Visitors to events, shops and hotels are handed an umbrella when it rains, and keep it. In a crowd they want to see where they are going, so the canopy has to be see-through, and deep enough to shelter the head and shoulders. The product is a clear stick umbrella, which does not fold in length. The user often has a bag in one hand, so it must open by itself at the press of a thumb. Closing may take both hands. Closed, it is rolled up, held shut, and hung on a rail or chair back or put in an umbrella stand.

It is used in town rain at 0 to 40 °C and is often put away wet. Nothing may drip through the canopy's seams or its top.

The maker is an umbrella factory with metal, plastics, film and sewing departments. It can call on the usual trade suppliers of tube, rod, strip, wire, springs, castings, mouldings, extrusions, timber, textiles, fasteners, heat treatment and surface finishes.

| Need | Target or limit |
|---|---|
| Yearly volume | 200,000 |
| Width, open | at least 850 mm |
| Depth of canopy, crown to rim | at least 250 mm |
| Overall length | at most 920 mm |
| Mass | at most 600 g |
| Thumb force to open | 5 to 25 N |
| Hand force to close | at most 60 N |
| Load hung on the handle, where it rests on a rail | 150 N without lasting bend |
| Rail that the handle hooks over | up to 60 mm thick |
| Life | 2,000 openings |
| Rain | no drips through seams or crown |

## Design

## What the brief asks of the frame

Three needs pull against each other: a deep dome when open, a slim roll when closed, and enough stored energy to get from one to the other unaided. The load cases are the latched spring, which may stay compressed for months, the last part of opening, when the film comes taut, and 150 N hung on the handle.

I set the tips 969 mm apart, the crown 293 mm above the rim and the length at 820 mm. The film itself is 937 mm across at its narrowest.

## Dome and drive: the choices

| Choice | Alternative | Why it loses |
|---|---|---|
| 16 ribs | 8 ribs | For 850 mm across the flats, 8 ribs need 920 mm across the tips and leave 352 mm of thin film between them. With 16 it is 867 and 169 mm |
| Straight ribs, bent by the film | ribs set to the dome's curve | A set rib stands about 76 mm off its own chord, so the canopy cannot roll up slim |
| Short spring between two runners | long spring between handle and one runner | Closed, only 18 mm is left above the handle, and the button stands there. The closed coils would have to stand there too, and would lengthen the umbrella by their own height |
| Hook and button on one lever | thumb presses the catch itself | The catch sits in a 6 mm window of the runner, where no thumb reaches |
| Welded seams | sewn seams | Every needle hole is a leak |

## Two runners and one spring

Each rib hangs on the fixed notch at the shaft's top. A 234 mm stretcher joins it to the upper runner. A 75.6 mm link joins the stretcher, 65 mm from its inner pivot, to the lower runner. The tie wires of the two runners are 44 mm apart when open and 11 mm when latched, so the spring can only grow by opening the frame. The lower runner travels 377 mm while the spring changes by 33 mm.

The spring is 17 mm across, of 2.4 mm wire with 18 active coils:

- Rate: 81,500 × 2.4⁴ / (8 × 14.6³ × 18) = 6.0 N/mm.
- Open, 91.5 mm long from 111 free: 118 N.
- Latched, 58.3 mm long: 318 N. Twenty coils are solid at 48 mm, so 10 mm remains.
- Shear stress latched: 8 × 318 × 14.6 / (π × 2.4³) = 855 MPa, before the correction for curvature.

When latched, the spring grows 0.12 mm for each millimetre that the lower runner rises, so the hook holds 318 × 0.12 = 38 N. The upper runner's sleeve meets the notch as the stop, and the remaining preload keeps the canopy open. No upper catch is needed.

## Ribs that bend and recover

The rib is a U section, 2.5 × 2.3 × 0.25 mm, in hardened spring steel. Its farthest fibre lies 1.46 mm from the neutral line, so at the tightest radius of 400 mm the stress is 206,000 × 1.46 / 400 = 750 MPa, which steel at 46 HRC takes elastically.

## A latch inside an 8 mm tube

The lever hangs in a slot of the shaft from a pin above the hook. The hook stands 2.1 mm over the sill of the runner's window. The runner pulls outside the pivot, so its load draws the hook further out. Pressing 4.3° brings the hook almost flush with the shaft, 0.5 mm clear of the sill.

The slot leaves the tube an open C, which a rivet headed on both sides would squeeze on to the lever. The pin therefore has a shoulder that backs one wall while its hollow spigot is flared there. Its other end floats in its hole. Both ends are nearly flush, so the runner passes over them.

## Keeping the crown dry

The panels lap 4 mm and are welded to each other and to a crown patch. They end just outside the ferrule, which therefore presses its rubber washer on a face without seams. The ferrule's shoulder stands on the shaft, and its 1.6 mm recess squeezes the 2 mm washer by a fifth. Sewing is kept to the binding at the rim.

## Pieces and processes at 200,000 a year

| Piece | Material | Process | What it asks of the shape |
|---|---|---|---|
| Shaft, 8 × 0.5 | steel E355, cold drawn and stress relieved | tube sawn, slot pierced, drilled, coated | stock size; slot with round ends |
| Handle | ABS | rod bent hot, drilled | bend radius of 2.5 diameters |
| Lever | steel C45 | blanked, tumbled, zinc plated, staked | flat, rounded corners |
| Latch pin | steel C10C | cold headed, plated, flared | shoulder and hollow end |
| Latch spring | stainless 301 | wire formed | one easy bend |
| Notch, runners | acetal | injection moulded with side slides or pins | draft; slots along the pull |
| Button, ferrule | ABS | injection moulded | draft |
| Tips | PP | injection moulded | one slide for the socket |
| Opening spring | spring steel | coiled, stress relieved, coated | guided, clear of solid |
| Ribs | spring steel | U section cut, pierced, hardened, coated | holes near the neutral line |
| Clips | steel DC01 | stamped, wrapped, crimped | soft strip |
| Stretchers | steel C45 | roll formed, hardened, coated | one section, cut away at the ends |
| Links | mild steel | wire formed, coated | open eyes |
| Panels, patch, strap | clear PP film, standing for POE | die cut, welded | flat blanks |
| Binding | fabric tape | die cut, folded, sewn | straight fold |
| Washer | EPDM | die cut | flat ring |

Bought parts are a 2.5 × 12 spring pin to ISO 8752 for the notch, 32 semi-tubular rivets 1.2 × 3, tie wire of 1 mm for the three hubs, and a 15 mm snap for the strap. The rivets' hollow ends roll over before their shanks can swell, so the 32 pivots stay free.

## Order of assembly

1. Stake the latch spring in the lever, lay the lever in the slot, set the pin and glue on the button.
2. Crimp the clips on the ribs. Rivet links and stretchers in place.
3. Slide lower runner, spring, upper runner and notch on from the top. Pin the notch.
4. Hold the spring short, lay in the sixteen rib sets, and thread and twist the tie wires.
5. Weld the canopy, sew on the binding, and fix tips and strap.
6. Lay the canopy on and spring the ribs into the tips.
7. Fit the washer, then glue on ferrule and handle.

## Check against the brief

| Target | Result | Verdict |
|---|---|---|
| Width 850 mm | 969 over the tips, 937 at the film's narrowest | met |
| Depth 250 mm | 293 mm | met |
| Length 920 mm | 820 mm | met |
| Mass 600 g | about 520 g | met |
| Thumb force 5 to 25 N | about 15 N, estimated with friction | to be tested |
| Closing force 60 N | 118 × 0.385 = 45 N at the start, and about the same at the click | met by sums; friction to be tested |
| 150 N on the handle | the slotted shaft yields at about 170 N with a 0.5 mm wall, 142 N with 0.4 | met by sums, with 0.45 mm as the least wall |
| Rail 60 mm | about 68 mm at the crook's mouth | met |
| 2,000 openings | spring at 855 MPa latched, about 1,070 with the curvature | open: choose the wire's grade for fatigue and for months latched, then test |
| No drips | continuous welds, squeezed washer | to be tested |
| 0 to 40 °C, put away wet | steel painted, plated or stainless, but the notch pin only oiled | not shown: the pin must become stainless; rust and folding the film at 0 °C to be tested |
| Rolled up, held shut | strap with 178 mm between its snap halves | not shown: fit its length to the roll's measured girth |

The load on the handle sets the shaft's steel, because of the slot. Hung on the crook's lowest point, 45 mm off the axis, 150 N gives 6,750 N mm. The slotted tube's section modulus is about 17 mm³, so the stress is near 400 MPa. S355, with a yield of 355, would bend for good at about 130 N. A 10 mm tube would cure this but would widen every hub and the roll. I keep the slim tube and make it of cold-drawn, stress-relieved E355, ordered with a yield of at least 450 MPa, which carries 450 × 17 / 45 = 170 N. The direct pull slightly relieves the slotted side, which is in compression. At a wall of 0.4 mm, which the usual tolerance allows, only about 142 N is left, so the order must also set 0.45 mm as the least wall, which carries about 155 N. The tube costs more and is harder on the piercing tools.

Other trade-offs:

- About 100 mm before the stop, the spring has only some 6 N of lift to spare for friction and wind. This is an estimate to be tested. If the frame stalls there, the spring must be made stronger, and closing has only 15 N left for that and for friction.
- Draft opens the runners' bores from 8.3 mm at the narrowest place to 9.0 at the upper runner's top and 8.7 at the lower one's cup floor, so the runners can rock a little.
- The film is held at crown and tips only. Ties along the ribs would steady it in wind but would need holes.

design.py (build123d, millimetres) builds the pieces and their assembly, and ends with product, the parts list, where each made piece names the folder of its shop programs. Its other words: bodies: what moves as one, the first standing still; joins: how the copies of a body hold; joints: a tree, each at 0 in the pose drawn; after: joints that move first; holds_by: the pair that keeps a setting, or hand, or load; flexible: thin and springy; stops: copies that meet at the end of a range; loops: pins that close a linkage; springs: their two ends; order: each copy with the way it comes from, and how far; show: about six seconds of the product at work; stands: false if it is held, hung or bolted down; set: formed after fitting; flexes: a piece that bends as the hinge; slings: cloth or cord fast to two bodies; in_place: wound, tied or threaded where it sits; yearly: how many are made in a year; spec: the ratings, loads, sizes and flows of such a product.

FILE: design.py
"""Clear stick umbrella with sixteen ribs and automatic opening, drawn open."""
from math import asin, atan2, cos, degrees, hypot, radians, sin, sqrt, tan

from build123d import *


LENGTH, RIBS = 820, 16
PITCH = 360 / RIBS
DRAFT = 0.6

# Shaft: the trade's 8 mm tube, which sets the bores of notch, runners, ferrule and handle
SHAFT_D = 8
SHAFT_WALL, SHAFT_FOOT, SHAFT_TOP = 0.5, 110, 775
RUNNER_BORE, SEAT_BORE, GLUED_BORE = 8.3, 8.2, 8.1
PIN_D, PIN_L, PIN_HOLE = 2, 7.8, 2.1  # the latch's shouldered pivot, flush so that the runner passes over it
SPIGOT_D, SPIGOT_BORE, SPIGOT_DEPTH, SPIGOT_MOUTH = 1.4, 0.8, 0.8, 1.1  # its hollow end
SPIGOT_HOLE, SINK_D, SINK_ANGLE = 1.5, 2.5, 118  # the flare's seat is a drill's point
NOTCH_PIN_D, NOTCH_PIN_L, NOTCH_PIN_Z = 2.5, 12, 733  # ISO 8752 spring pin
NOTCH_PIN_WALL, NOTCH_PIN_CHAMFER, NOTCH_PIN_SLOT = 0.5, 0.5, 0.3
PLAY = 0.2  # of a moulded hole on what slips or is glued into it

# Hubs: height and radius of the three tie wires, and the rims that carry them
NOTCH_Z, NOTCH_R = 747, 12
UPPER_Z, UPPER_R = 680, 10.5
LOWER_Z, LOWER_R = 636, 14
HUB_HALF, HUB_LIP = 3, 1.6
NOTCH_TOP, NOTCH_SHOULDER, NOTCH_HOLLOW = 2.2, 1.4, 17  # low and round, since the film folds over it
TIE_D, GROOVE_W, EYE_D, TWIST_L, POCKET_W = 1, 1.2, 1.3, 5, 2.2
NOTCH_SLOT, UPPER_SLOT, LOWER_SLOT = (2.75, 2.2), (2.25, 2.4), (1.4, 2.4)  # width, depth behind the wire
STOP_Z, STOP_D = 712, 13
CUP_D, CUP_Z, NECK_D, BEAD_D, BEAD_H = 21.5, 583, 13.5, 15.5, 4
CUP_BORE, CUP_FLOOR, GUIDE_D, GUIDE_L, MOUTH = 17.6, 2.5, 10.7, 22, 0.6
WINDOW_W, WINDOW_H, WINDOW_SILL, FLARE = 6, 10, 7, 0.7
SPRING_D, SPRING_WIRE, SPRING_COILS, SPRING_FREE = 17, 2.4, 18, 111

# Rib: a U section, open to the inside; its line runs through the eye, at half height
RIB_SLOPE, RIB_LEGS = -10, [(87, 580, -15), (10, 400, -24), (2, 800, -9), (31, 0, 0)]  # straight, then radius and angle of the bend
RIB_W, RIB_H, RIB_T, RIB_NOSE, DIMPLE_D = 2.5, 2.3, 0.25, 1.5, 1
CLIP_T, CLIP_L, CLIP_R, CLIP_SIDE, CLIP_JOG, CLIP_DROP, CLIP_EDGE = 0.5, 8, 0.55, 2, 68, 4.5, 1.8
TIP_D, TIP_NECK, TIP_BALL, TIP_L, TIP_RIM = 4.6, 3.6, 5.2, 28, 13
TIP_COLLAR, TIP_SOCKET, TIP_GRIP, TIP_EYE, TIP_EYE_D = 6, 15, 0.08, 17, 1

# Stretcher and pull link
LINK_AT, LINK_D = 65, 1.2
CHANNEL_W, CHANNEL_H, CHANNEL_T, CHANNEL_R = 2, 4.1, 0.3, 0.45
CHANNEL_EDGE, FORK_IN, FORK_OUT, FORK_R, LINK_WRAP = 1.8, 5, 9, 1.4, 280
RIVET_D, RIVET_L, RIVET_GRIP, RIVET_HEAD, RIVET_HEAD_H = 1.2, 3, 2.2, 2.2, 0.4
RIVET_BORE, RIVET_DEPTH, RIVET_ROLL, RIVET_ROLL_H = 0.8, 1, 1.8, 0.3  # its hollow end, as bought and as rolled over
FOLDED, FURLED = 4.5, 1.5  # stretchers' angle to the shaft when latched, and when the strap is drawn round

# Canopy
FILM_T, FILM_RADII, BINDING_W, BINDING_T = 0.1, (20, 560, 380, 780), 6, 0.2
LAP, FILM_LIFT, CROWN_R, BRIM_R = 4, 2, 8.5, 21  # the seam's lap and height over the rib's line, and the flat round the ferrule
PATCH_D, PATCH_T, WASHER_D, WASHER_T = 36, 0.3, 12, 2
FERRULE_BASE, FERRULE_TOP, FERRULE_EDGE = 16, 12, 1.5
FERRULE_WALL, RECESS_D, RECESS_H = 2, 14, 1.6
STRAP_AT, SNAP_D = 76, 15  # from the rim along the film
STRAP_W, STRAP_T, STRAP_LEGS = 20, 0.5, [(21, 3, 80), (89, 10, -14), (83, 0, 0)]
SNAP_IN, SNAP_HOLE, SNAP_TUBE, SNAP_BEAD, SNAP_SOCKET, SNAP_POST = 11, 3.5, 3.3, 6, 12.8, 11

# Latch: the lever hangs from a pivot above the hook, so all of it lies clear of the handle's glue
HOOK_Z, HOOK_OUT, HOOK_H, BUTTON_Z, BUTTON_D, BUTTON_IN, BUTTON_OUT = 180, 2.7, 8, 166, 8, 8, 16
PIVOT_Z, PRESS = 216, 4.3
LEVER_T, LEVER_EYE, LEVER_TAIL, LEVER_SPINE, LEVER_HEEL, LEVER_CORNER, TANG_H, TANG_L = 1.2, 2.9, 10, 2.6, 2, 0.5, 4.5, 6
SLOT_W, SLOT_FOOT, SLOT_TOP = 1.5, 161, 228  # between the centres of its round ends; the pressed button's edge reaches down to 161.5
SLIT, SLIT_L, SLIT_LEAN = Vector(0.7, -5), 7, 6  # the lean keeps the spring from swivelling
SLIT_W, JAW_W, STAKES, STAKE_L, STAKE_GAP, DENT_D, DENT_H = 1.2, 1.8, (1.5, 5.5), 1.5, 0.4, 1, 0.25
LATCH_WIRE, LATCH_LEG, LATCH_FREE = 1, 39, 4

# Handle: one solid crook
HANDLE_D, HANDLE_H, HANDLE_R, HANDLE_ARC, HANDLE_END, HANDLE_EDGE = 18, 155, 45, 203, 4, 2.5

ON_FLOOR = (Align.CENTER, Align.CENTER, Align.MIN)
HANGING = (Align.CENTER, Align.CENTER, Align.MAX)
ACROSS = Rot(90, 0, 0)


def polar(length, angle):
    return Vector(length * cos(radians(angle)), length * sin(radians(angle)))


def slope(a, b):
    return degrees(atan2(b.Y - a.Y, b.X - a.X))


def lean(height):
    return abs(height) * tan(radians(DRAFT))


def upright(point, heading=0):
    """A place in the XZ plane, from (radius, height) and a slope."""
    return Pos(point.X, 0, point.Y) * Rot(0, -heading, 0)


def course(legs, start=(0, 0), heading=0):
    """Start, end and heading of each straight of a bent wire or strip; legs are (straight, radius, angle)."""
    at, straights = Vector(start), []
    for feed, radius, angle in legs:
        end = at + polar(feed, heading)
        straights.append((at, end, heading))
        at = end + polar(2 * radius * sin(radians(abs(angle) / 2)), heading + angle / 2)
        heading += angle
    return straights


def centre_line(legs, start=(0, 0), heading=0):
    with BuildLine() as line:
        for (feed, radius, angle), (at, end, way) in zip(legs, course(legs, start, heading)):
            if feed:
                Line(at, end)
            if angle:
                JernArc(end, polar(1, way), radius, angle)
    return line.wire()


def channel(width, height, wall, radius, edge):
    """Middle line of a U section that is open downward, with its edges this far under the origin."""
    corner, middle = radius + wall, radius + wall / 2
    return [(height - corner, middle, 90), (width - 2 * corner, middle, 90), (height - corner, 0, 0)], ((width - wall) / 2, -edge), 90


# Pivots of one rib set, as (radius, height)
NOTCH, UPPER, LOWER = Vector(NOTCH_R, NOTCH_Z), Vector(UPPER_R, UPPER_Z), Vector(LOWER_R, LOWER_Z)
RIB_RUN = course(RIB_LEGS, NOTCH, RIB_SLOPE)
CLIP, CLIP_SLOPE = (RIB_RUN[1][0] + RIB_RUN[1][1]) / 2, RIB_RUN[1][2]
TIP_SLOPE = RIB_RUN[-1][2]
TIP = RIB_RUN[-1][1] - polar(TIP_SOCKET, TIP_SLOPE)
JOINT = CLIP + polar(CLIP_DROP, CLIP_SLOPE - 90)
STRETCHER_L, STRETCHER_SLOPE = (JOINT - UPPER).length, slope(UPPER, JOINT)
KNEE = UPPER + polar(LINK_AT, STRETCHER_SLOPE)
LINK_L, LINK_SLOPE = (KNEE - LOWER).length, slope(LOWER, KNEE)
REACH = hypot(RIB_LEGS[0][0] + RIB_LEGS[0][1] * radians(-RIB_LEGS[0][2]) + RIB_LEGS[1][0] / 2, CLIP_DROP)  # from eye to joint on the straight rib


def folded(angle):
    """The joint, and the height of the lower tie wire, with the ribs straight and the stretchers at this angle to the shaft."""
    joint, knee = polar(STRETCHER_L, 90 - angle), polar(LINK_AT, 90 - angle)
    upper = Vector(UPPER_R, NOTCH_Z - sqrt(REACH**2 - (UPPER_R + joint.X - NOTCH_R) ** 2) - joint.Y)
    return upper + joint, upper.Y + knee.Y - sqrt(LINK_L**2 - (UPPER_R + knee.X - LOWER_R) ** 2)


STROKE, FULL_STROKE = (LOWER_Z - folded(angle)[1] for angle in (FOLDED, FURLED))
SILL = HOOK_Z + STROKE - LOWER_Z
RUNNER_FOOT = SILL - WINDOW_SILL
SPRING_Z = CUP_Z + CUP_FLOOR
SPRING_L = UPPER_Z - HUB_HALF - SPRING_Z
PATCH_Z = NOTCH_Z + NOTCH_TOP
FERRULE_Z = PATCH_Z + PATCH_T


def film_course():
    """Start and legs of a panel's middle line; its edges lie on the patch, the ribs, the clips and the tips."""
    start, brim = (Vector(r, FERRULE_Z + FILM_T / 2) for r in (CROWN_R, BRIM_R))
    rim = TIP + polar(TIP_RIM, TIP_SLOPE) + polar(TIP_D / 2 + BINDING_T + FILM_T / 2, TIP_SLOPE + 90)
    over = [(end + polar(FILM_LIFT, way + 90), way) for _, end, way in RIB_RUN[:3]]
    lines = [(start, 0), (brim, slope(brim, over[0][0])), *over[1:], (rim, TIP_SLOPE)]
    corners = [p + polar((q - p).dot(polar(1, b + 90)) / sin(radians(a - b)), a) for (p, a), (q, b) in zip(lines, lines[1:])]
    points = [Vector(p.X * cos(radians(PITCH / 2)), p.Y) for p in (start, *corners, rim)]
    slopes = [slope(p, q) for p, q in zip(points, points[1:])]
    bends = [(r, b - a) for r, a, b in zip(FILM_RADII, slopes, slopes[1:])] + [(0, 0)]
    backs = [0] + [r * tan(radians(abs(a) / 2)) for r, a in bends]
    return points[0], [((q - p).length - b0 - b1, *bend) for p, q, b0, b1, bend in zip(points, points[1:], backs, backs[1:], bends)]


# Middle lines of the bent pieces, as (legs, start, heading)
FILM_START, FILM_LEGS = film_course()
RIM, RIM_SLOPE = course(FILM_LEGS, FILM_START)[-1][1:]
FILM_PATH = (FILM_LEGS, FILM_START, 0)
HEM = 180 + degrees(atan2(2 * BINDING_T - FILM_T, BINDING_W))
BINDING_PATH = ([(BINDING_W, 1.5 * BINDING_T, HEM), (BINDING_W, 0, 0)], RIM - polar(BINDING_W, RIM_SLOPE) + polar((FILM_T + BINDING_T) / 2, RIM_SLOPE - 90), RIM_SLOPE)
STRAP_RISE = -STRAP_LEGS[0][2]
STRAP_PATH = (STRAP_LEGS, Vector(0, STRAP_T / 2) - course(STRAP_LEGS, heading=STRAP_RISE)[1][0], STRAP_RISE)
EYE_R = (EYE_D + LINK_D) / 2
LINK_PATH = ([(feed, EYE_R, LINK_WRAP / 2) for feed in (0, 0, LINK_L, 0)], polar(EYE_R, -90 - LINK_WRAP), -LINK_WRAP)
LUG_TOP = course([(0, CLIP_R, -CLIP_JOG), (CLIP_T, CLIP_R, CLIP_JOG), (0, 0, 0)], ((RIB_W + CLIP_T) / 2, -CLIP_SIDE / 2), -90)[-1][0]
LUG_L, CLIP_BACK = CLIP_DROP + CLIP_EDGE + LUG_TOP.Y, RIB_W + CLIP_T - 2 * CLIP_R
CLIP_PATH = ([(feed, CLIP_R, angle) for feed, angle in ((LUG_L, -CLIP_JOG), (CLIP_T, CLIP_JOG), (CLIP_SIDE, 90), (CLIP_BACK, 90),
                                                        (CLIP_SIDE, CLIP_JOG), (CLIP_T, -CLIP_JOG), (LUG_L, 0))], (LUG_TOP.X, LUG_TOP.Y - LUG_L), 90)
CHANNEL_PATH = channel(CHANNEL_W, CHANNEL_H, CHANNEL_T, CHANNEL_R, CHANNEL_EDGE)
WALL_H = CHANNEL_H - CHANNEL_R - CHANNEL_T
BORE_R = SHAFT_D / 2 - SHAFT_WALL
SLIT_WAY = -90 - SLIT_LEAN
LATCH_KNEE = SLIT + polar(SLIT_L + LATCH_WIRE, SLIT_WAY)
LATCH_KINK = SLIT_LEAN + degrees(asin((BORE_R - LATCH_WIRE / 2 - LATCH_KNEE.X) / LATCH_LEG))
LATCH_PATH = ([(SLIT_L + LATCH_WIRE, 4 * LATCH_WIRE, LATCH_KINK), (LATCH_LEG, 0, 0)], SLIT, SLIT_WAY)
HANDLE_PATH = ([(HANDLE_H - HANDLE_R - HANDLE_D / 2, HANDLE_R, HANDLE_ARC / 2), (0, HANDLE_R, HANDLE_ARC / 2), (HANDLE_END, 0, 0)], (0, HANDLE_H), -90)


def bent_wire(d, path):
    """Round wire or rod along a middle line."""
    line = Plane.XZ * centre_line(*path)
    with BuildPart() as wire:
        with BuildSketch(Plane(line @ 0, z_dir=line % 0)):
            Circle(d / 2)
        sweep(path=line)
    return wire.part


def turned(points):
    with BuildPart() as body:
        with BuildSketch(Plane.XZ):
            Polygon(*points, align=None)
        revolve(axis=Axis.Z)
    return body.part


def ring(outer, inner, height):
    with BuildPart() as body:
        Cylinder(outer / 2, height, align=ON_FLOOR)
        Hole(inner / 2)
    return body.part


def make_shaft():
    with BuildPart() as shaft:
        with Locations((0, 0, SHAFT_FOOT)):
            add(ring(SHAFT_D, 2 * BORE_R, SHAFT_TOP - SHAFT_FOOT))
        with BuildSketch(Plane.YZ):
            with Locations((0, (SLOT_FOOT + SLOT_TOP) / 2)):
                SlotCenterToCenter(SLOT_TOP - SLOT_FOOT, SLOT_W, rotation=90)
        extrude(amount=-SHAFT_D, mode=Mode.SUBTRACT)
        with Locations(Pos(0, -SHAFT_D / 2, PIVOT_Z) * ACROSS):
            Cylinder(PIN_HOLE / 2, SHAFT_D / 2, align=HANGING, mode=Mode.SUBTRACT)
        with Locations(Pos(0, SHAFT_D / 2, PIVOT_Z) * Rot(-90, 0, 0)):
            CounterSinkHole(SPIGOT_HOLE / 2, SINK_D / 2, SHAFT_D / 2, SINK_ANGLE)
        with Locations(Pos(0, 0, NOTCH_PIN_Z) * ACROSS):
            Hole(NOTCH_PIN_D / 2)
    return shaft.part


def hub(r, slot, below, above, twist=1):
    """A rim between two turned outlines: sixteen slots, a groove for the tie wire of radius r, and a pocket above or below for its twist."""
    root, out, (width, depth) = r - TIE_D / 2, r + HUB_LIP, slot
    tooth = (r + HUB_LIP) * radians(PITCH) - width
    rim = [(out, -HUB_HALF), (out, -GROOVE_W / 2), (root, -GROOVE_W / 2), (root, GROOVE_W / 2), (out, GROOVE_W / 2), (out, above[0][1])]
    with BuildPart() as body:
        add(turned([*below, *rim, *above]))
        with BuildSketch():
            with PolarLocations(r - depth, RIBS, PITCH / 2):
                Rectangle(depth + 2 * HUB_LIP, width, align=(Align.MIN, Align.CENTER))
        extrude(amount=HUB_HALF, both=True, mode=Mode.SUBTRACT)
        with BuildSketch():  # a narrow tooth loses its whole flange
            with Locations((-root, 0)):
                Rectangle(2 * HUB_LIP, POCKET_W if tooth > 2 * POCKET_W else tooth + PLAY, align=(Align.MAX, Align.CENTER))
        extrude(amount=twist * HUB_HALF, mode=Mode.SUBTRACT)
    return body.part


def make_notch():
    """Its sleeve is the stop for the upper runner."""
    foot, bore, out = STOP_Z - NOTCH_Z, SEAT_BORE / 2, NOTCH_R + HUB_LIP
    sleeve = [(bore + lean(foot), foot), (STOP_D / 2, foot), (STOP_D / 2 + lean(foot), 0), (NOTCH_HOLLOW / 2, 0), (NOTCH_HOLLOW / 2, -HUB_HALF)]
    with BuildPart() as notch:
        with Locations((0, 0, NOTCH_TOP)):
            Cylinder(out, NOTCH_TOP - foot, align=HANGING)
        fillet(notch.edges().sort_by(Axis.Z)[-1], NOTCH_SHOULDER)
        add(hub(NOTCH_R, NOTCH_SLOT, sleeve, [(bore, NOTCH_TOP), (bore, -HUB_HALF)], twist=-1), mode=Mode.INTERSECT)
        with Locations(Pos(0, 0, NOTCH_PIN_Z - NOTCH_Z) * ACROSS):
            Hole(NOTCH_PIN_D / 2)
    return notch.part


def make_upper_runner():
    """The sleeve above meets the notch; the one below guides the spring."""
    top, foot, bore = STOP_Z - UPPER_Z, -HUB_HALF - GUIDE_L, RUNNER_BORE / 2
    guide = [(bore + lean(GUIDE_L), foot), (GUIDE_D / 2, foot), (GUIDE_D / 2 + lean(GUIDE_L), -HUB_HALF)]
    sleeve = [(STOP_D / 2 + lean(top), HUB_HALF), (STOP_D / 2, top), (bore + lean(top), top), (bore, HUB_HALF), (bore, -HUB_HALF)]
    return hub(UPPER_R, UPPER_SLOT, guide, sleeve)


# The neck's bore flares, so the pressed hook clears the sill while it is still guided in the shaft's slot
NECK_BORE = [(RUNNER_BORE / 2 + flare, z) for flare, z in ((0, SILL + WINDOW_H), (FLARE, RUNNER_FOOT + 2 * MOUTH), (FLARE + MOUTH, RUNNER_FOOT))]


def make_lower_runner():
    """A cup for the spring, and a neck with the catch window."""
    cup, seat, bore = CUP_Z - LOWER_Z, SPRING_Z - LOWER_Z, RUNNER_BORE / 2
    outside = [(BEAD_D / 2 - MOUTH, RUNNER_FOOT), (BEAD_D / 2, RUNNER_FOOT + BEAD_H / 3), (NECK_D / 2, RUNNER_FOOT + BEAD_H),
               (NECK_D / 2, cup), (CUP_D / 2 - lean(cup), cup), (CUP_D / 2, -HUB_HALF)]
    inside = [(CUP_BORE / 2 + lean(seat), HUB_HALF), (CUP_BORE / 2, seat), (bore + lean(seat - SILL - WINDOW_H), seat), *NECK_BORE]
    with BuildPart() as runner:
        add(hub(LOWER_R, LOWER_SLOT, outside, inside))
        with Locations((0, 0, SILL)):
            Box(SHAFT_D, WINDOW_W, WINDOW_H, align=(Align.MAX, Align.CENTER, Align.MIN), mode=Mode.SUBTRACT)
    return runner.part


def make_opening_spring():
    return ring(SPRING_D, SPRING_D - 2 * SPRING_WIRE, SPRING_L)


def tie_wire(r, twist=1):
    """Threaded from the reel and drawn tight; its ends are twisted together, cut short and folded up or down into the hub's pocket."""
    middle = Vector(-r - 0.55 * TIE_D, 0)
    with BuildPart() as wire:
        Torus(r, TIE_D / 2)
        with BuildSketch(mode=Mode.PRIVATE) as ends:
            with Locations(middle), GridLocations(0, 0.9 * TIE_D, 1, 2):
                Circle(TIE_D / 2)
        add(Solid.extrude_linear_with_rotation(ends.face(), middle, (0, 0, twist * TWIST_L), 360))
    return wire.part


def make_notch_wire():
    return tie_wire(NOTCH_R, -1)


def make_upper_wire():
    return tie_wire(UPPER_R)


def make_lower_wire():
    return tie_wire(LOWER_R)


RIB_HOLES = [(Vector(), EYE_D), (sum(course(RIB_LEGS)[1][:2], Vector()) / 2, DIMPLE_D)]


def make_rib():
    """Straight when free, drawn as the taut film bends it. One cross hole is its eye; the other locates the clip."""
    line = Plane.XZ * centre_line([(RIB_NOSE, 0, 0), *RIB_LEGS], (-RIB_NOSE, 0))
    with BuildPart() as rib:
        with BuildSketch(Plane.YZ.offset(-RIB_NOSE)):
            trace(centre_line(*channel(RIB_W, RIB_H, RIB_T, RIB_T, RIB_H / 2)), RIB_T)
        sweep(path=line)
        for at, d in RIB_HOLES:
            with Locations(upright(at) * ACROSS):
                Hole(d / 2)
    return rib.part


def clip_blank():
    with BuildPart() as blank:
        with BuildSketch(Plane.YZ):
            trace(centre_line(*CLIP_PATH), CLIP_T)
        extrude(amount=CLIP_L / 2, both=True)
        with Locations(Pos(0, 0, -CLIP_DROP) * ACROSS):
            Hole(EYE_D / 2)
    return blank.part


def make_rib_clip():
    """Slid along the rib and crimped, with a dimple driven into the rib's hole from each side. The stretcher's fork keeps its lug shut."""
    with BuildPart() as clip:
        add(clip_blank())
        for y, mode in ((RIB_W / 2, Mode.ADD), (RIB_W / 2 + CLIP_T, Mode.SUBTRACT)):
            with Locations(*[Rot(side, 0, 0) * Pos(0, 0, y) for side in (90, -90)]):
                Cylinder(DIMPLE_D / 2, RIB_T, align=HANGING, mode=mode)
    return clip.part


def make_stretcher():
    """A channel, open downward, whose web is cut away at both ends to leave forks."""
    with BuildPart() as stretcher:
        with BuildSketch(Plane.YZ.offset(-CHANNEL_EDGE)):
            trace(centre_line(*CHANNEL_PATH), CHANNEL_T)
        extrude(amount=STRETCHER_L + 2 * CHANNEL_EDGE)
        with BuildSketch(Plane.XZ):
            with Locations((STRETCHER_L / 2, WALL_H / 2 - CHANNEL_EDGE)):
                RectangleRounded(STRETCHER_L + 2 * CHANNEL_EDGE, WALL_H, FORK_R)
            with Locations((FORK_IN, 0)):
                Rectangle(STRETCHER_L - FORK_IN - FORK_OUT, CHANNEL_H, align=Align.MIN)
            with Locations((0, 0), (LINK_AT, 0), (STRETCHER_L, 0)):
                Circle(EYE_D / 2, mode=Mode.SUBTRACT)
        extrude(amount=CHANNEL_W, both=True, mode=Mode.INTERSECT)
    return stretcher.part


def make_link():
    return bent_wire(LINK_D, LINK_PATH)


def make_rivet():
    """Semi-tubular, set to a stop. Its hollow end rolls over before the solid shank can swell, so the pivot stays free."""
    with BuildPart() as rivet:
        with BuildSketch(Plane.XZ):
            Ellipse(RIVET_HEAD / 2, RIVET_HEAD_H)
            Rectangle(RIVET_HEAD, RIVET_HEAD, align=Align.MIN, mode=Mode.INTERSECT)
        revolve(axis=Axis.Z)
        Cylinder(RIVET_D / 2, RIVET_GRIP, align=HANGING)
        with Locations((0, 0, -RIVET_GRIP)):
            Cylinder(RIVET_ROLL / 2, RIVET_ROLL_H, align=HANGING)
        with Locations((0, 0, RIVET_DEPTH - RIVET_L)):
            Cylinder(RIVET_BORE / 2, RIVET_DEPTH, align=HANGING, mode=Mode.SUBTRACT)
        fillet(rivet.edges().group_by(Axis.Z)[0], 0.7 * RIVET_ROLL_H)
    return rivet.part

SINK_SLOPE = tan(radians(SINK_ANGLE / 2))

PIN_SHANK = [(0, PIN_L / 2), (PIN_D / 2, PIN_L / 2), *[(d / 2, -sqrt(BORE_R**2 - d**2 / 4)) for d in (PIN_D, SPIGOT_D)]]
SPIGOT_FLOOR = [(r, SPIGOT_DEPTH - PIN_L / 2) for r in (SPIGOT_BORE / 2, 0)]


def make_latch_pin():
    """Its shoulder backs one wall of the shaft from inside while the spigot is flared over that wall. The plain end floats in the other, so the tube is not squeezed."""
    end, r, bore, mouth = -PIN_L / 2, SPIGOT_D / 2, SPIGOT_BORE / 2, SPIGOT_MOUTH / 2
    rim = (SINK_D - (SHAFT_D - PIN_L) * SINK_SLOPE) / 2
    flare = [(r, end + (rim - r) / SINK_SLOPE), (rim, end), (mouth, end), (bore, end + (mouth - bore) / SINK_SLOPE)]
    return turned([*PIN_SHANK, *flare, *SPIGOT_FLOOR])


def make_notch_pin():
    with BuildPart() as pin:
        Cylinder(NOTCH_PIN_D / 2, NOTCH_PIN_L)
        chamfer(pin.edges().filter_by(GeomType.CIRCLE), NOTCH_PIN_CHAMFER, NOTCH_PIN_WALL / 2)
        Hole(NOTCH_PIN_D / 2 - NOTCH_PIN_WALL)
        with Locations((0, -NOTCH_PIN_D / 2)):
            Box(NOTCH_PIN_SLOT, NOTCH_PIN_D, NOTCH_PIN_L, mode=Mode.SUBTRACT)
    return pin.part


def make_tip():
    """Pressed on the rib. Two panels are welded on its roof, and the binding is sewn through its eye."""
    ridge, half, ball = TIP_D / 2 + BINDING_T, 0.4 * TIP_D, TIP_L - TIP_BALL / 2
    eaves = ridge - half * tan(radians(PITCH / 2)) * sin(radians(-TIP_SLOPE))
    with BuildPart() as tip:
        add(turned([(0, 0), (TIP_D / 2, 0), (TIP_D / 2, TIP_SOCKET), (TIP_NECK / 2, ball), (0, ball)]))
        with BuildSketch():
            Polygon((0, -half), (0, half), (-eaves, half), (-ridge, 0), (-eaves, -half), align=None)
        extrude(amount=TIP_COLLAR)
        with Locations((0, 0, ball)):
            Sphere(TIP_BALL / 2)
        Box(RIB_H - TIP_GRIP, RIB_W - TIP_GRIP, TIP_SOCKET, align=ON_FLOOR, mode=Mode.SUBTRACT)
        with Locations(Pos(0, 0, TIP_EYE) * ACROSS):
            Hole(TIP_EYE_D / 2)
    return tip.part


def gore(path, thickness):
    """A strip of this section that spans from one rib to the next, and laps over its neighbour. The lap is drawn before it is pressed down"""
    with BuildPart() as strip:
        with BuildSketch(Plane.XZ):
            trace(centre_line(*path), thickness)
        extrude(amount=RIM.X / 2, both=True)
        with BuildSketch():
            Polygon((0, 0), polar(LENGTH, -PITCH / 2), polar(LENGTH, PITCH / 2) + Vector(0, LAP), (0, LAP), align=None)
        extrude(amount=LENGTH, mode=Mode.INTERSECT)
    return strip.part


def make_panel():
    return gore(FILM_PATH, FILM_T)


def make_binding():
    """The tape round the rim, taken as one span for each panel"""
    return gore(BINDING_PATH, BINDING_T)


def make_crown_patch():
    """Welded under the points of all panels: it takes their pull, and gives the washer a face without seams."""
    return ring(PATCH_D, SHAFT_D, PATCH_T)


def make_seal_washer():
    """Drawn at its free thickness."""
    return ring(WASHER_D, SHAFT_D, WASHER_T)


def make_ferrule():
    """The shoulder in its bore stands on the shaft's end; the recess then squeezes the washer by a fifth."""
    high, seat, bore = LENGTH - FERRULE_Z, SHAFT_TOP - FERRULE_Z, GLUED_BORE / 2
    floor = high - FERRULE_WALL
    with BuildPart() as ferrule:
        Cone(FERRULE_BASE / 2, FERRULE_TOP / 2, high, align=ON_FLOOR)
        fillet(ferrule.edges().sort_by(Axis.Z)[-1], FERRULE_EDGE)
        Cylinder(RECESS_D / 2, RECESS_H, align=ON_FLOOR, mode=Mode.SUBTRACT)
        add(turned([(0, 0), (bore + lean(seat), 0), (bore, seat), (BORE_R, seat), (BORE_R - lean(floor - seat), floor), (0, floor)]), mode=Mode.SUBTRACT)
    return ferrule.part


STRAP_RUN = course(*STRAP_PATH)
AT_CAP = upright(STRAP_RUN[0][0] + polar(SNAP_IN, STRAP_RUN[0][2]), STRAP_RUN[0][2])
AT_STUD = upright(STRAP_RUN[-1][1] - polar(SNAP_IN, STRAP_RUN[-1][2]), STRAP_RUN[-1][2])


def make_strap():
    """Welded on one panel near a seam; both ends hang free."""
    with BuildPart() as strap:
        with BuildSketch(Plane.XZ):
            trace(centre_line(*STRAP_PATH), STRAP_T)
        extrude(amount=STRAP_W / 2, both=True)
        with Locations(AT_CAP, AT_STUD):
            Cylinder(SNAP_HOLE / 2, 2 * STRAP_T, mode=Mode.SUBTRACT)
    return strap.part


def snap_back(d, height):
    """The head that lies on the strap, with the tube that goes through it."""
    with BuildPart() as back:
        with Locations((0, 0, STRAP_T / 2)):
            Cylinder(d / 2, height, align=ON_FLOOR)
            fillet(back.edges().group_by(Axis.Z)[-1], 0.85 * height)
            Cylinder(SNAP_TUBE / 2, STRAP_T + 1, align=HANGING)
    return back.part


def make_snap_cap():
    return snap_back(SNAP_D, 2)


def make_snap_post():
    return snap_back(SNAP_POST, 0.6)


def make_snap_socket():
    tube, bead, rim = SNAP_TUBE / 2, SNAP_BEAD / 2 + 0.1, SNAP_SOCKET / 2
    return turned([(r, -STRAP_T / 2 - z) for r, z in [(tube, 0), (rim, 0), (rim, 1.8), (bead + 0.8, 1.8), (bead + 0.8, 3.5), (bead, 3.5), (bead, 1), (tube, 1)]])


def make_snap_stud():
    tube, bead, rim = SNAP_TUBE / 2, SNAP_BEAD / 2, SNAP_SOCKET / 2
    return turned([(r, -STRAP_T / 2 - z) for r, z in [(tube, 0), (rim, 0), (rim, 0.6), (bead - 0.4, 0.6), (bead - 0.4, 1.6), (bead, 2.3), (bead - 0.4, 3.1), (tube, 3.1)]])


def in_slit(along, aside=0):
    return SLIT + polar(along, SLIT_WAY) + polar(aside, SLIT_WAY + 90)


def lever_outline():
    """Corners about the pivot. The runner's pull draws the hook outward, until the tail rests on the shaft's bore."""
    front, hook, tang = 0.1 - SHAFT_D / 2, HOOK_Z - PIVOT_Z, BUTTON_Z - PIVOT_Z
    point, wall, tang_end = -SHAFT_D / 2 - HOOK_OUT, sqrt(BORE_R**2 - LEVER_T**2 / 4), -BUTTON_IN - TANG_L
    tail = [(LEVER_EYE, LEVER_EYE), (wall, LEVER_TAIL - LEVER_SPINE), (wall, LEVER_TAIL), (wall - LEVER_SPINE, LEVER_TAIL), (front, 0)]
    catch = [(front, hook + HOOK_H), (point, hook + LEVER_T), (point, hook), (front, hook)]
    foot = [(front, tang + TANG_H / 2), (tang_end, tang + TANG_H / 2), (tang_end, tang - TANG_H / 2), (front + LEVER_HEEL, tang - TANG_H / 2), (front + LEVER_SPINE, hook)]
    jaws = [(SLIT_L + LATCH_WIRE, -SLIT_W / 2), (-LEVER_CORNER, -SLIT_W / 2), (-LEVER_CORNER, SLIT_W / 2), (SLIT_L, SLIT_W / 2), (SLIT_L, SLIT_W / 2 + JAW_W)]
    return [*tail, *catch, *foot, *[tuple(in_slit(*corner))[:2] for corner in jaws], (LEVER_EYE, SLIT.Y)]


def lever_blank():
    with BuildPart() as blank:
        with BuildSketch(Plane.XZ) as outline:
            Polygon(*lever_outline(), align=None)
            fillet(outline.vertices(), LEVER_CORNER)
            Circle(PIN_HOLE / 2, mode=Mode.SUBTRACT)
        extrude(amount=LEVER_T / 2, both=True)
    return blank.part


def make_latch_lever():
    """Staked twice from both faces: the dents close the slit's edges round the spring."""
    with BuildPart() as lever:
        add(lever_blank())
        with Locations(*[upright(in_slit(along), SLIT_WAY) for along in STAKES]):
            Box(STAKE_L, LEVER_T, SLIT_W)
            Box(STAKE_L, LEVER_T, STAKE_GAP, mode=Mode.SUBTRACT)
            Cylinder(LATCH_WIRE / 2, STAKE_L, rotation=(0, 90, 0), mode=Mode.SUBTRACT)
            with Locations(*[Rot(face, 0, 0) * Pos(0, side * (SLIT_W + DENT_D + PLAY) / 2, LEVER_T / 2) for face in (90, -90) for side in (1, -1)]):
                Cylinder(DENT_D / 2, DENT_H, align=HANGING, mode=Mode.SUBTRACT)
    return lever.part


def make_latch_spring():
    """Its short leg is staked in the lever's slit; the long one bears on the shaft's bore."""
    return bent_wire(LATCH_WIRE, LATCH_PATH)


def make_button():
    with BuildPart() as button:
        with BuildSketch():
            Circle(BUTTON_D / 2)
        extrude(amount=BUTTON_OUT - BUTTON_IN, taper=DRAFT)
        fillet(button.edges().sort_by(Axis.Z)[-1], 1)
        Box(TANG_H + PLAY, LEVER_T + PLAY, TANG_L, align=ON_FLOOR, mode=Mode.SUBTRACT)
    return button.part


def make_handle():
    """Bent hot from solid rod. The shaft is glued in a drilled socket"""
    with BuildPart() as handle:
        add(bent_wire(HANDLE_D, HANDLE_PATH))
        fillet([face.edge() for face in handle.faces().filter_by(GeomType.PLANE)], HANDLE_EDGE)
        add(turned([(0, SHAFT_FOOT - 0.3 * GLUED_BORE), (GLUED_BORE / 2, SHAFT_FOOT), (GLUED_BORE / 2, HANDLE_H), (0, HANDLE_H)]), mode=Mode.SUBTRACT)
    return handle.part


AT_RIBS = [Rot(0, 0, (i + 0.5) * PITCH) for i in range(RIBS)]
AT_PANELS = [Rot(0, 0, i * PITCH) for i in range(RIBS)]
FILM_LINE = centre_line(*FILM_PATH)
STRAP_SHARE = 1 - STRAP_AT / FILM_LINE.length
AT_STRAP = AT_PANELS[-1] * upright(FILM_LINE @ STRAP_SHARE, slope(Vector(), FILM_LINE % STRAP_SHARE)) * Pos(0, 0, FILM_T / 2) * Rot(0, 0, 90)

if __name__ == "__main__":
    rib, clip, stretcher, link, rivet, tip = make_rib(), make_rib_clip(), make_stretcher(), make_link(), make_rivet(), make_tip()
    panel, binding = make_panel(), make_binding()
    assembly = Compound(children=[
        Pos(0, 0, 0) * make_shaft(),  # Shaft-1
        Pos(0, 0, 0) * make_handle(),  # Handle-1
        Pos(0, 0, PIVOT_Z) * make_latch_lever(),  # Latch lever-1
        Pos(0, 0, PIVOT_Z) * make_latch_spring(),  # Latch spring-1
        Pos(-BUTTON_IN, 0, BUTTON_Z) * Rot(0, -90, 0) * make_button(),  # Button-1
        Pos(0, 0, PIVOT_Z) * ACROSS * make_latch_pin(),  # Latch pin-1
        Pos(0, 0, NOTCH_PIN_Z) * ACROSS * make_notch_pin(),  # Notch pin-1
        Pos(0, 0, LOWER_Z) * make_lower_runner(),  # Lower runner-1
        Pos(0, 0, SPRING_Z) * make_opening_spring(),  # Opening spring-1
        Pos(0, 0, UPPER_Z) * make_upper_runner(),  # Upper runner-1
        Pos(0, 0, NOTCH_Z) * make_notch(),  # Notch-1
        Pos(0, 0, LOWER_Z) * make_lower_wire(),  # Lower wire-1
        Pos(0, 0, UPPER_Z) * make_upper_wire(),  # Upper wire-1
        Pos(0, 0, NOTCH_Z) * make_notch_wire(),  # Notch wire-1
        *[at * upright(NOTCH, RIB_SLOPE) * rib for at in AT_RIBS],  # Rib
        *[at * upright(CLIP, CLIP_SLOPE) * clip for at in AT_RIBS],  # Rib clip
        *[at * upright(UPPER, STRETCHER_SLOPE) * stretcher for at in AT_RIBS],  # Stretcher
        *[at * upright(LOWER, LINK_SLOPE) * link for at in AT_RIBS],  # Link
        *[at * upright(p) * Pos(0, RIVET_GRIP / 2) * Rot(-90, 0, 0) * rivet for p in (KNEE, JOINT) for at in AT_RIBS],  # Rivet
        *[at * upright(TIP, TIP_SLOPE - 90) * tip for at in AT_RIBS],  # Tip
        *[at * panel for at in AT_PANELS],  # Panel
        *[at * binding for at in AT_PANELS],  # Binding
        AT_STRAP * make_strap(),  # Strap-1
        AT_STRAP * AT_CAP * make_snap_cap(),  # Snap cap-1
        AT_STRAP * AT_CAP * make_snap_socket(),  # Snap socket-1
        AT_STRAP * AT_STUD * Rot(180, 0, 0) * make_snap_post(),  # Snap post-1
        AT_STRAP * AT_STUD * Rot(180, 0, 0) * make_snap_stud(),  # Snap stud-1
        Pos(0, 0, PATCH_Z) * make_crown_patch(),  # Crown patch-1
        Pos(0, 0, FERRULE_Z) * make_seal_washer(),  # Seal washer-1
        Pos(0, 0, FERRULE_Z) * make_ferrule(),  # Ferrule-1
    ])

SETS, UP = range(1, RIBS + 1), (0, 0, 1)


def before(i):
    return (i - 2) % RIBS + 1


def pivot(i, point):
    return {"at": list((AT_RIBS[i - 1] * upright(point)).position), "axis": list(polar(1, (i - 0.5) * PITCH + 90))}


def way(i, rise):
    """The direction that points outward at this slope, in the plane of rib i."""
    return list(polar(cos(radians(rise)), (i - 0.5) * PITCH) + Vector(0, 0, sin(radians(rise))))


def made(name, material, finish, **more):
    return {name: {"folder": name.lower().replace(" ", "_"), "material": material, "finish": finish, **more}}


def snap(name, finish):
    return {name: {"bought": "plastic snap fastener 15 mm, four parts, for film 0.5 mm", "material": "acetal (POM)", "finish": finish}}


def reel(name, r):
    length = round(radians(360) * r + 2 * TWIST_L)
    return {name: {"bought": f"soft galvanised tie wire {TIE_D} mm from the reel, {length} long", "material": "mild steel S235", "finish": "zinc steel"}}


def put(name, side, travel):
    return {"put": [name], "from": list(side), "travel": travel}


def rib_set(i):
    return [{"group": f"set {i}", "steps": [
        {"put": [f"Rib-{i}"]}, put(f"Rib clip-{i}", way(i, CLIP_SLOPE + 90), 12),  # really slid on from the end of the straight rib
        put(f"Stretcher-{i}", way(i, -90), 20), put(f"Link-{i}", way(i, -90), 20),
        {"put": [f"Rivet-{i}", f"Rivet-{RIBS + i}"], "from": pivot(i, JOINT)["axis"], "travel": 6}]},
        put(f"@set {i}", way(i, 0), 30)]


def snap_steps(at, over, under):
    normal = Plane(AT_STRAP * at).z_dir
    return [put(over, normal, 8), put(under, -normal, 8)]


def flexed(share):
    return {f"flex {i}": -share * STRAIGHTEN for i in SETS}


def pose(runner, button, straight, seconds):
    return {"move": {"runner": runner, "button": button, **flexed(straight)}, "seconds": seconds}


STRAP_SET = ["Strap-1", "Snap cap-1", "Snap socket-1", "Snap post-1", "Snap stud-1"]
LATCH_TIP = course(*LATCH_PATH)[-1][1]

# A rib straightens as the frame folds, and its reach grows. The joints keep it bowed: the clip swings about a point beside the eye,
# which leads it to its true folded place, and the bow turns back until its tip lies on the straight rib's line
SHUT = folded(FOLDED)[0]
SWING = NOTCH + (SHUT - JOINT) * ((SHUT + JOINT) / 2 - NOTCH).dot(SHUT - JOINT) / (SHUT - JOINT).length ** 2
STRAIGHTEN = round(slope(NOTCH, CLIP) - slope(NOTCH, TIP))

product = {
    "name": "Clear 16-rib automatic umbrella",
    "yearly": 200000,
    "pieces": {
        **made("Shaft", "cold-drawn steel E355+SR", "black paint"),
        **made("Handle", "ABS", "black plastic"),
        **made("Latch lever", "steel C45", "zinc steel", set=True),
        **made("Latch pin", "cold-heading steel C10C", "zinc steel", set=True),
        **made("Latch spring", "stainless spring steel 301", "stainless steel", flexible=True),
        **made("Button", "ABS", "dark grey plastic"),
        **made("Lower runner", "acetal (POM)", "black plastic"),
        **made("Opening spring", "spring steel", "black paint"),
        **made("Upper runner", "acetal (POM)", "black plastic"),
        **made("Notch", "acetal (POM)", "black plastic"),
        **made("Rib", "spring steel", "black paint", flexible=True),
        **made("Rib clip", "steel DC01", "black paint", set=True),
        **made("Stretcher", "steel C45", "black paint"),
        **made("Link", "mild steel S235", "black paint"),
        **made("Tip", "PP", "black plastic"),
        **made("Panel", "PP", "clear", flexible=True),
        **made("Strap", "PP", "clear", flexible=True),
        **made("Crown patch", "PP", "clear", flexible=True),
        **made("Binding", "fabric", "black fabric"),
        **made("Seal washer", "rubber EPDM", "black rubber"),
        **made("Ferrule", "ABS", "black plastic"),
        **reel("Lower wire", LOWER_R), **reel("Upper wire", UPPER_R), **reel("Notch wire", NOTCH_R),
        "Notch pin": {"bought": f"slotted spring pin ISO 8752 {NOTCH_PIN_D} x {NOTCH_PIN_L}, heavy duty, 4.38 kN", "material": "spring steel",
                      "finish": "oiled spring steel", "grams": 0.274, "flexible": True},
        "Rivet": {"bought": f"semi-tubular rivet {RIVET_D} x {RIVET_L}, oval head, steel, grips {RIVET_GRIP}", "material": "cold-heading steel C10C",
                  "finish": "zinc steel", "set": True},
        **snap("Snap cap", "black plastic"), **snap("Snap socket", "black plastic"),
        **snap("Snap post", "white plastic"), **snap("Snap stud", "white plastic"),
    },
    "bodies": {
        "frame": ["Shaft-1"],
        "lever": ["Latch lever-1", "Button-1", "Latch spring-1"],
        "lower": ["Lower runner-1", "Lower wire-1"],
        "upper": ["Upper runner-1", "Upper wire-1"],
        **{f"clip {i}": [f"Rib clip-{i}"] for i in SETS},
        **{f"rib {i}": [f"Rib-{i}", f"Tip-{i}", *(STRAP_SET if i == RIBS else [])] for i in SETS},
        **{f"stretcher {i}": [f"Stretcher-{i}", f"Rivet-{i}", f"Rivet-{RIBS + i}"] for i in SETS},
        **{f"link {i}": [f"Link-{i}"] for i in SETS},
    },
    "joins": [
        ["Handle-1", "Shaft-1", "glue"], ["Notch pin-1", "Shaft-1", "press"], ["Ferrule-1", "Shaft-1", "glue"],
        ["Button-1", "Latch lever-1", "glue"], ["Latch lever-1", "Latch spring-1", "stake"], ["Latch pin-1", "Shaft-1", "stake"],
        ["Notch wire-1", "Notch-1", "tie"], ["Upper wire-1", "Upper runner-1", "tie"], ["Lower wire-1", "Lower runner-1", "tie"],
        ["Snap cap-1", "Snap socket-1", "crimp"], ["Snap post-1", "Snap stud-1", "crimp"],
        *[[f"Rib clip-{i}", f"Rib-{i}", "crimp"] for i in SETS],
        *[[f"Tip-{i}", f"Rib-{i}", "press"] for i in SETS],
        *[[f"Binding-{i}", other, "sew"] for i in SETS for other in (f"Panel-{i}", f"Binding-{before(i)}", f"Tip-{i}", f"Tip-{before(i)}")],
        *[[f"Panel-{i}", other, "weld"] for i in SETS for other in ("Crown patch-1", f"Panel-{before(i)}", f"Tip-{i}", f"Tip-{before(i)}")],
        ["Strap-1", f"Panel-{RIBS}", "weld"],
    ],
    "joints": [
        {"name": "button", "type": "hinge", "on": "frame", "moves": "lever", "at": [0, 0, PIVOT_Z], "axis": [0, -1, 0], "range": [0, PRESS]},
        # The hook holds the runner down, and the opening spring holds it up. Its way down ends where ribs and stretchers lie along the shaft,
        # clear of the button. In closing, the runner's mouth rocks the lever by its ramp and the ribs straighten by themselves
        {"name": "runner", "type": "slide", "on": "frame", "moves": "lower", "at": [0, 0, LOWER_Z], "axis": [0, 0, -1], "range": [0, FULL_STROKE],
         "after": {"button": PRESS, **flexed(1)}, "holds_by": ["Latch lever-1", "Lower runner-1"]},
        {"name": "upper runner", "type": "slide", "on": "frame", "moves": "upper", "at": [0, 0, UPPER_Z], "axis": [0, 0, -1]},
        *[{"name": f"rib {i}", "type": "hinge", "on": "frame", "moves": f"clip {i}", **pivot(i, SWING)} for i in SETS],
        *[{"name": f"flex {i}", "type": "hinge", "on": f"clip {i}", "moves": f"rib {i}", **pivot(i, SWING), "range": [-STRAIGHTEN, 0], "flexes": f"Rib-{i}"} for i in SETS],
        *[{"name": f"stretcher {i}", "type": "hinge", "on": "upper", "moves": f"stretcher {i}", **pivot(i, UPPER)} for i in SETS],
        *[{"name": f"link {i}", "type": "hinge", "on": "lower", "moves": f"link {i}", **pivot(i, LOWER)} for i in SETS],
    ],
    "loops": [{"between": [f"stretcher {i}", f"{other} {i}"], **pivot(i, point)} for i in SETS for other, point in (("clip", JOINT), ("link", KNEE))],
    "slings": [[f"{piece}-{i}", f"rib {i}", f"rib {before(i)}"] for i in SETS for piece in ("Panel", "Binding")],
    "springs": [
        {"copy": "Opening spring-1", "from": ["lower", [0, 0, SPRING_Z]], "to": ["upper", [0, 0, SPRING_Z + SPRING_L]]},
        {"copy": "Latch spring-1", "from": ["lever", [SLIT.X, 0, PIVOT_Z + SLIT.Y]], "to": ["frame", [LATCH_TIP.X, 0, PIVOT_Z + LATCH_TIP.Y]]},
    ],
    "stops": [
        {"joint": "runner", "at": 0, "between": ["Upper runner-1", "Notch-1"]},
        {"joint": "button", "at": 0, "between": ["Latch lever-1", "Shaft-1"]},
        {"joint": "button", "at": PRESS, "between": ["Button-1", "Shaft-1"]},
    ],

    "order": [
        {"put": ["Shaft-1"]},
        {"group": "latch", "steps": [{"put": ["Latch lever-1"]}, put("Latch spring-1", (0, -1, 0), 5)]},
        put("@latch", (-1, 0, 0), 15), put("Latch pin-1", (0, -1, 0), 15), put("Button-1", (-1, 0, 0), 12),
        *[put(name, UP, 240) for name in ("Lower runner-1", "Opening spring-1", "Upper runner-1", "Notch-1")],
        put("Notch pin-1", (0, -1, 0), 20),
        # The ribs go in straight, with the spring held short in a fixture; here all goes together open
        *[step for i in SETS for step in rib_set(i)],
        {"put": ["Notch wire-1", "Upper wire-1", "Lower wire-1"], "in_place": "threaded"},
        # The tips are really fixed to the canopy first, and the ribs are sprung into them
        *[put(f"Tip-{i}", way(i, TIP_SLOPE), 20) for i in SETS],
        {"group": "strap", "steps": [{"put": ["Strap-1"]}, *snap_steps(AT_CAP, "Snap cap-1", "Snap socket-1"), *snap_steps(AT_STUD, "Snap stud-1", "Snap post-1")]},
        {"group": "canopy", "steps": [
            {"put": ["Crown patch-1"]}, *[put(f"Panel-{i}", UP, 320) for i in SETS[::-1]],
            *[put(f"Binding-{i}", way(i - 0.5, RIM_SLOPE), 15) for i in SETS[::-1]], put("@strap", way(RIBS, 45), 40)]},
        put("@canopy", UP, 330), put("Seal washer-1", UP, 30), put("Ferrule-1", UP, 30),
        put("Handle-1", (0, 0, -1), 50),
    ],
    "show": [
        pose(STROKE - 50, 0, 0.9, 1.8), pose(STROKE - 18, PRESS, 1, 0.4), pose(STROKE, PRESS, 1, 0.5), pose(STROKE, 0, 1, 0.8),
        pose(STROKE, PRESS, 1, 0.7), pose(0, PRESS, 0, 1.4), pose(0, 0, 0, 0.4),
    ],
    "stands": False,
    "spec": {"size": [None, None, LENGTH], "grams": 520, "loads": [{"on": "Handle-1", "newtons": 150, "way": [0, 0, -1]}]},
}
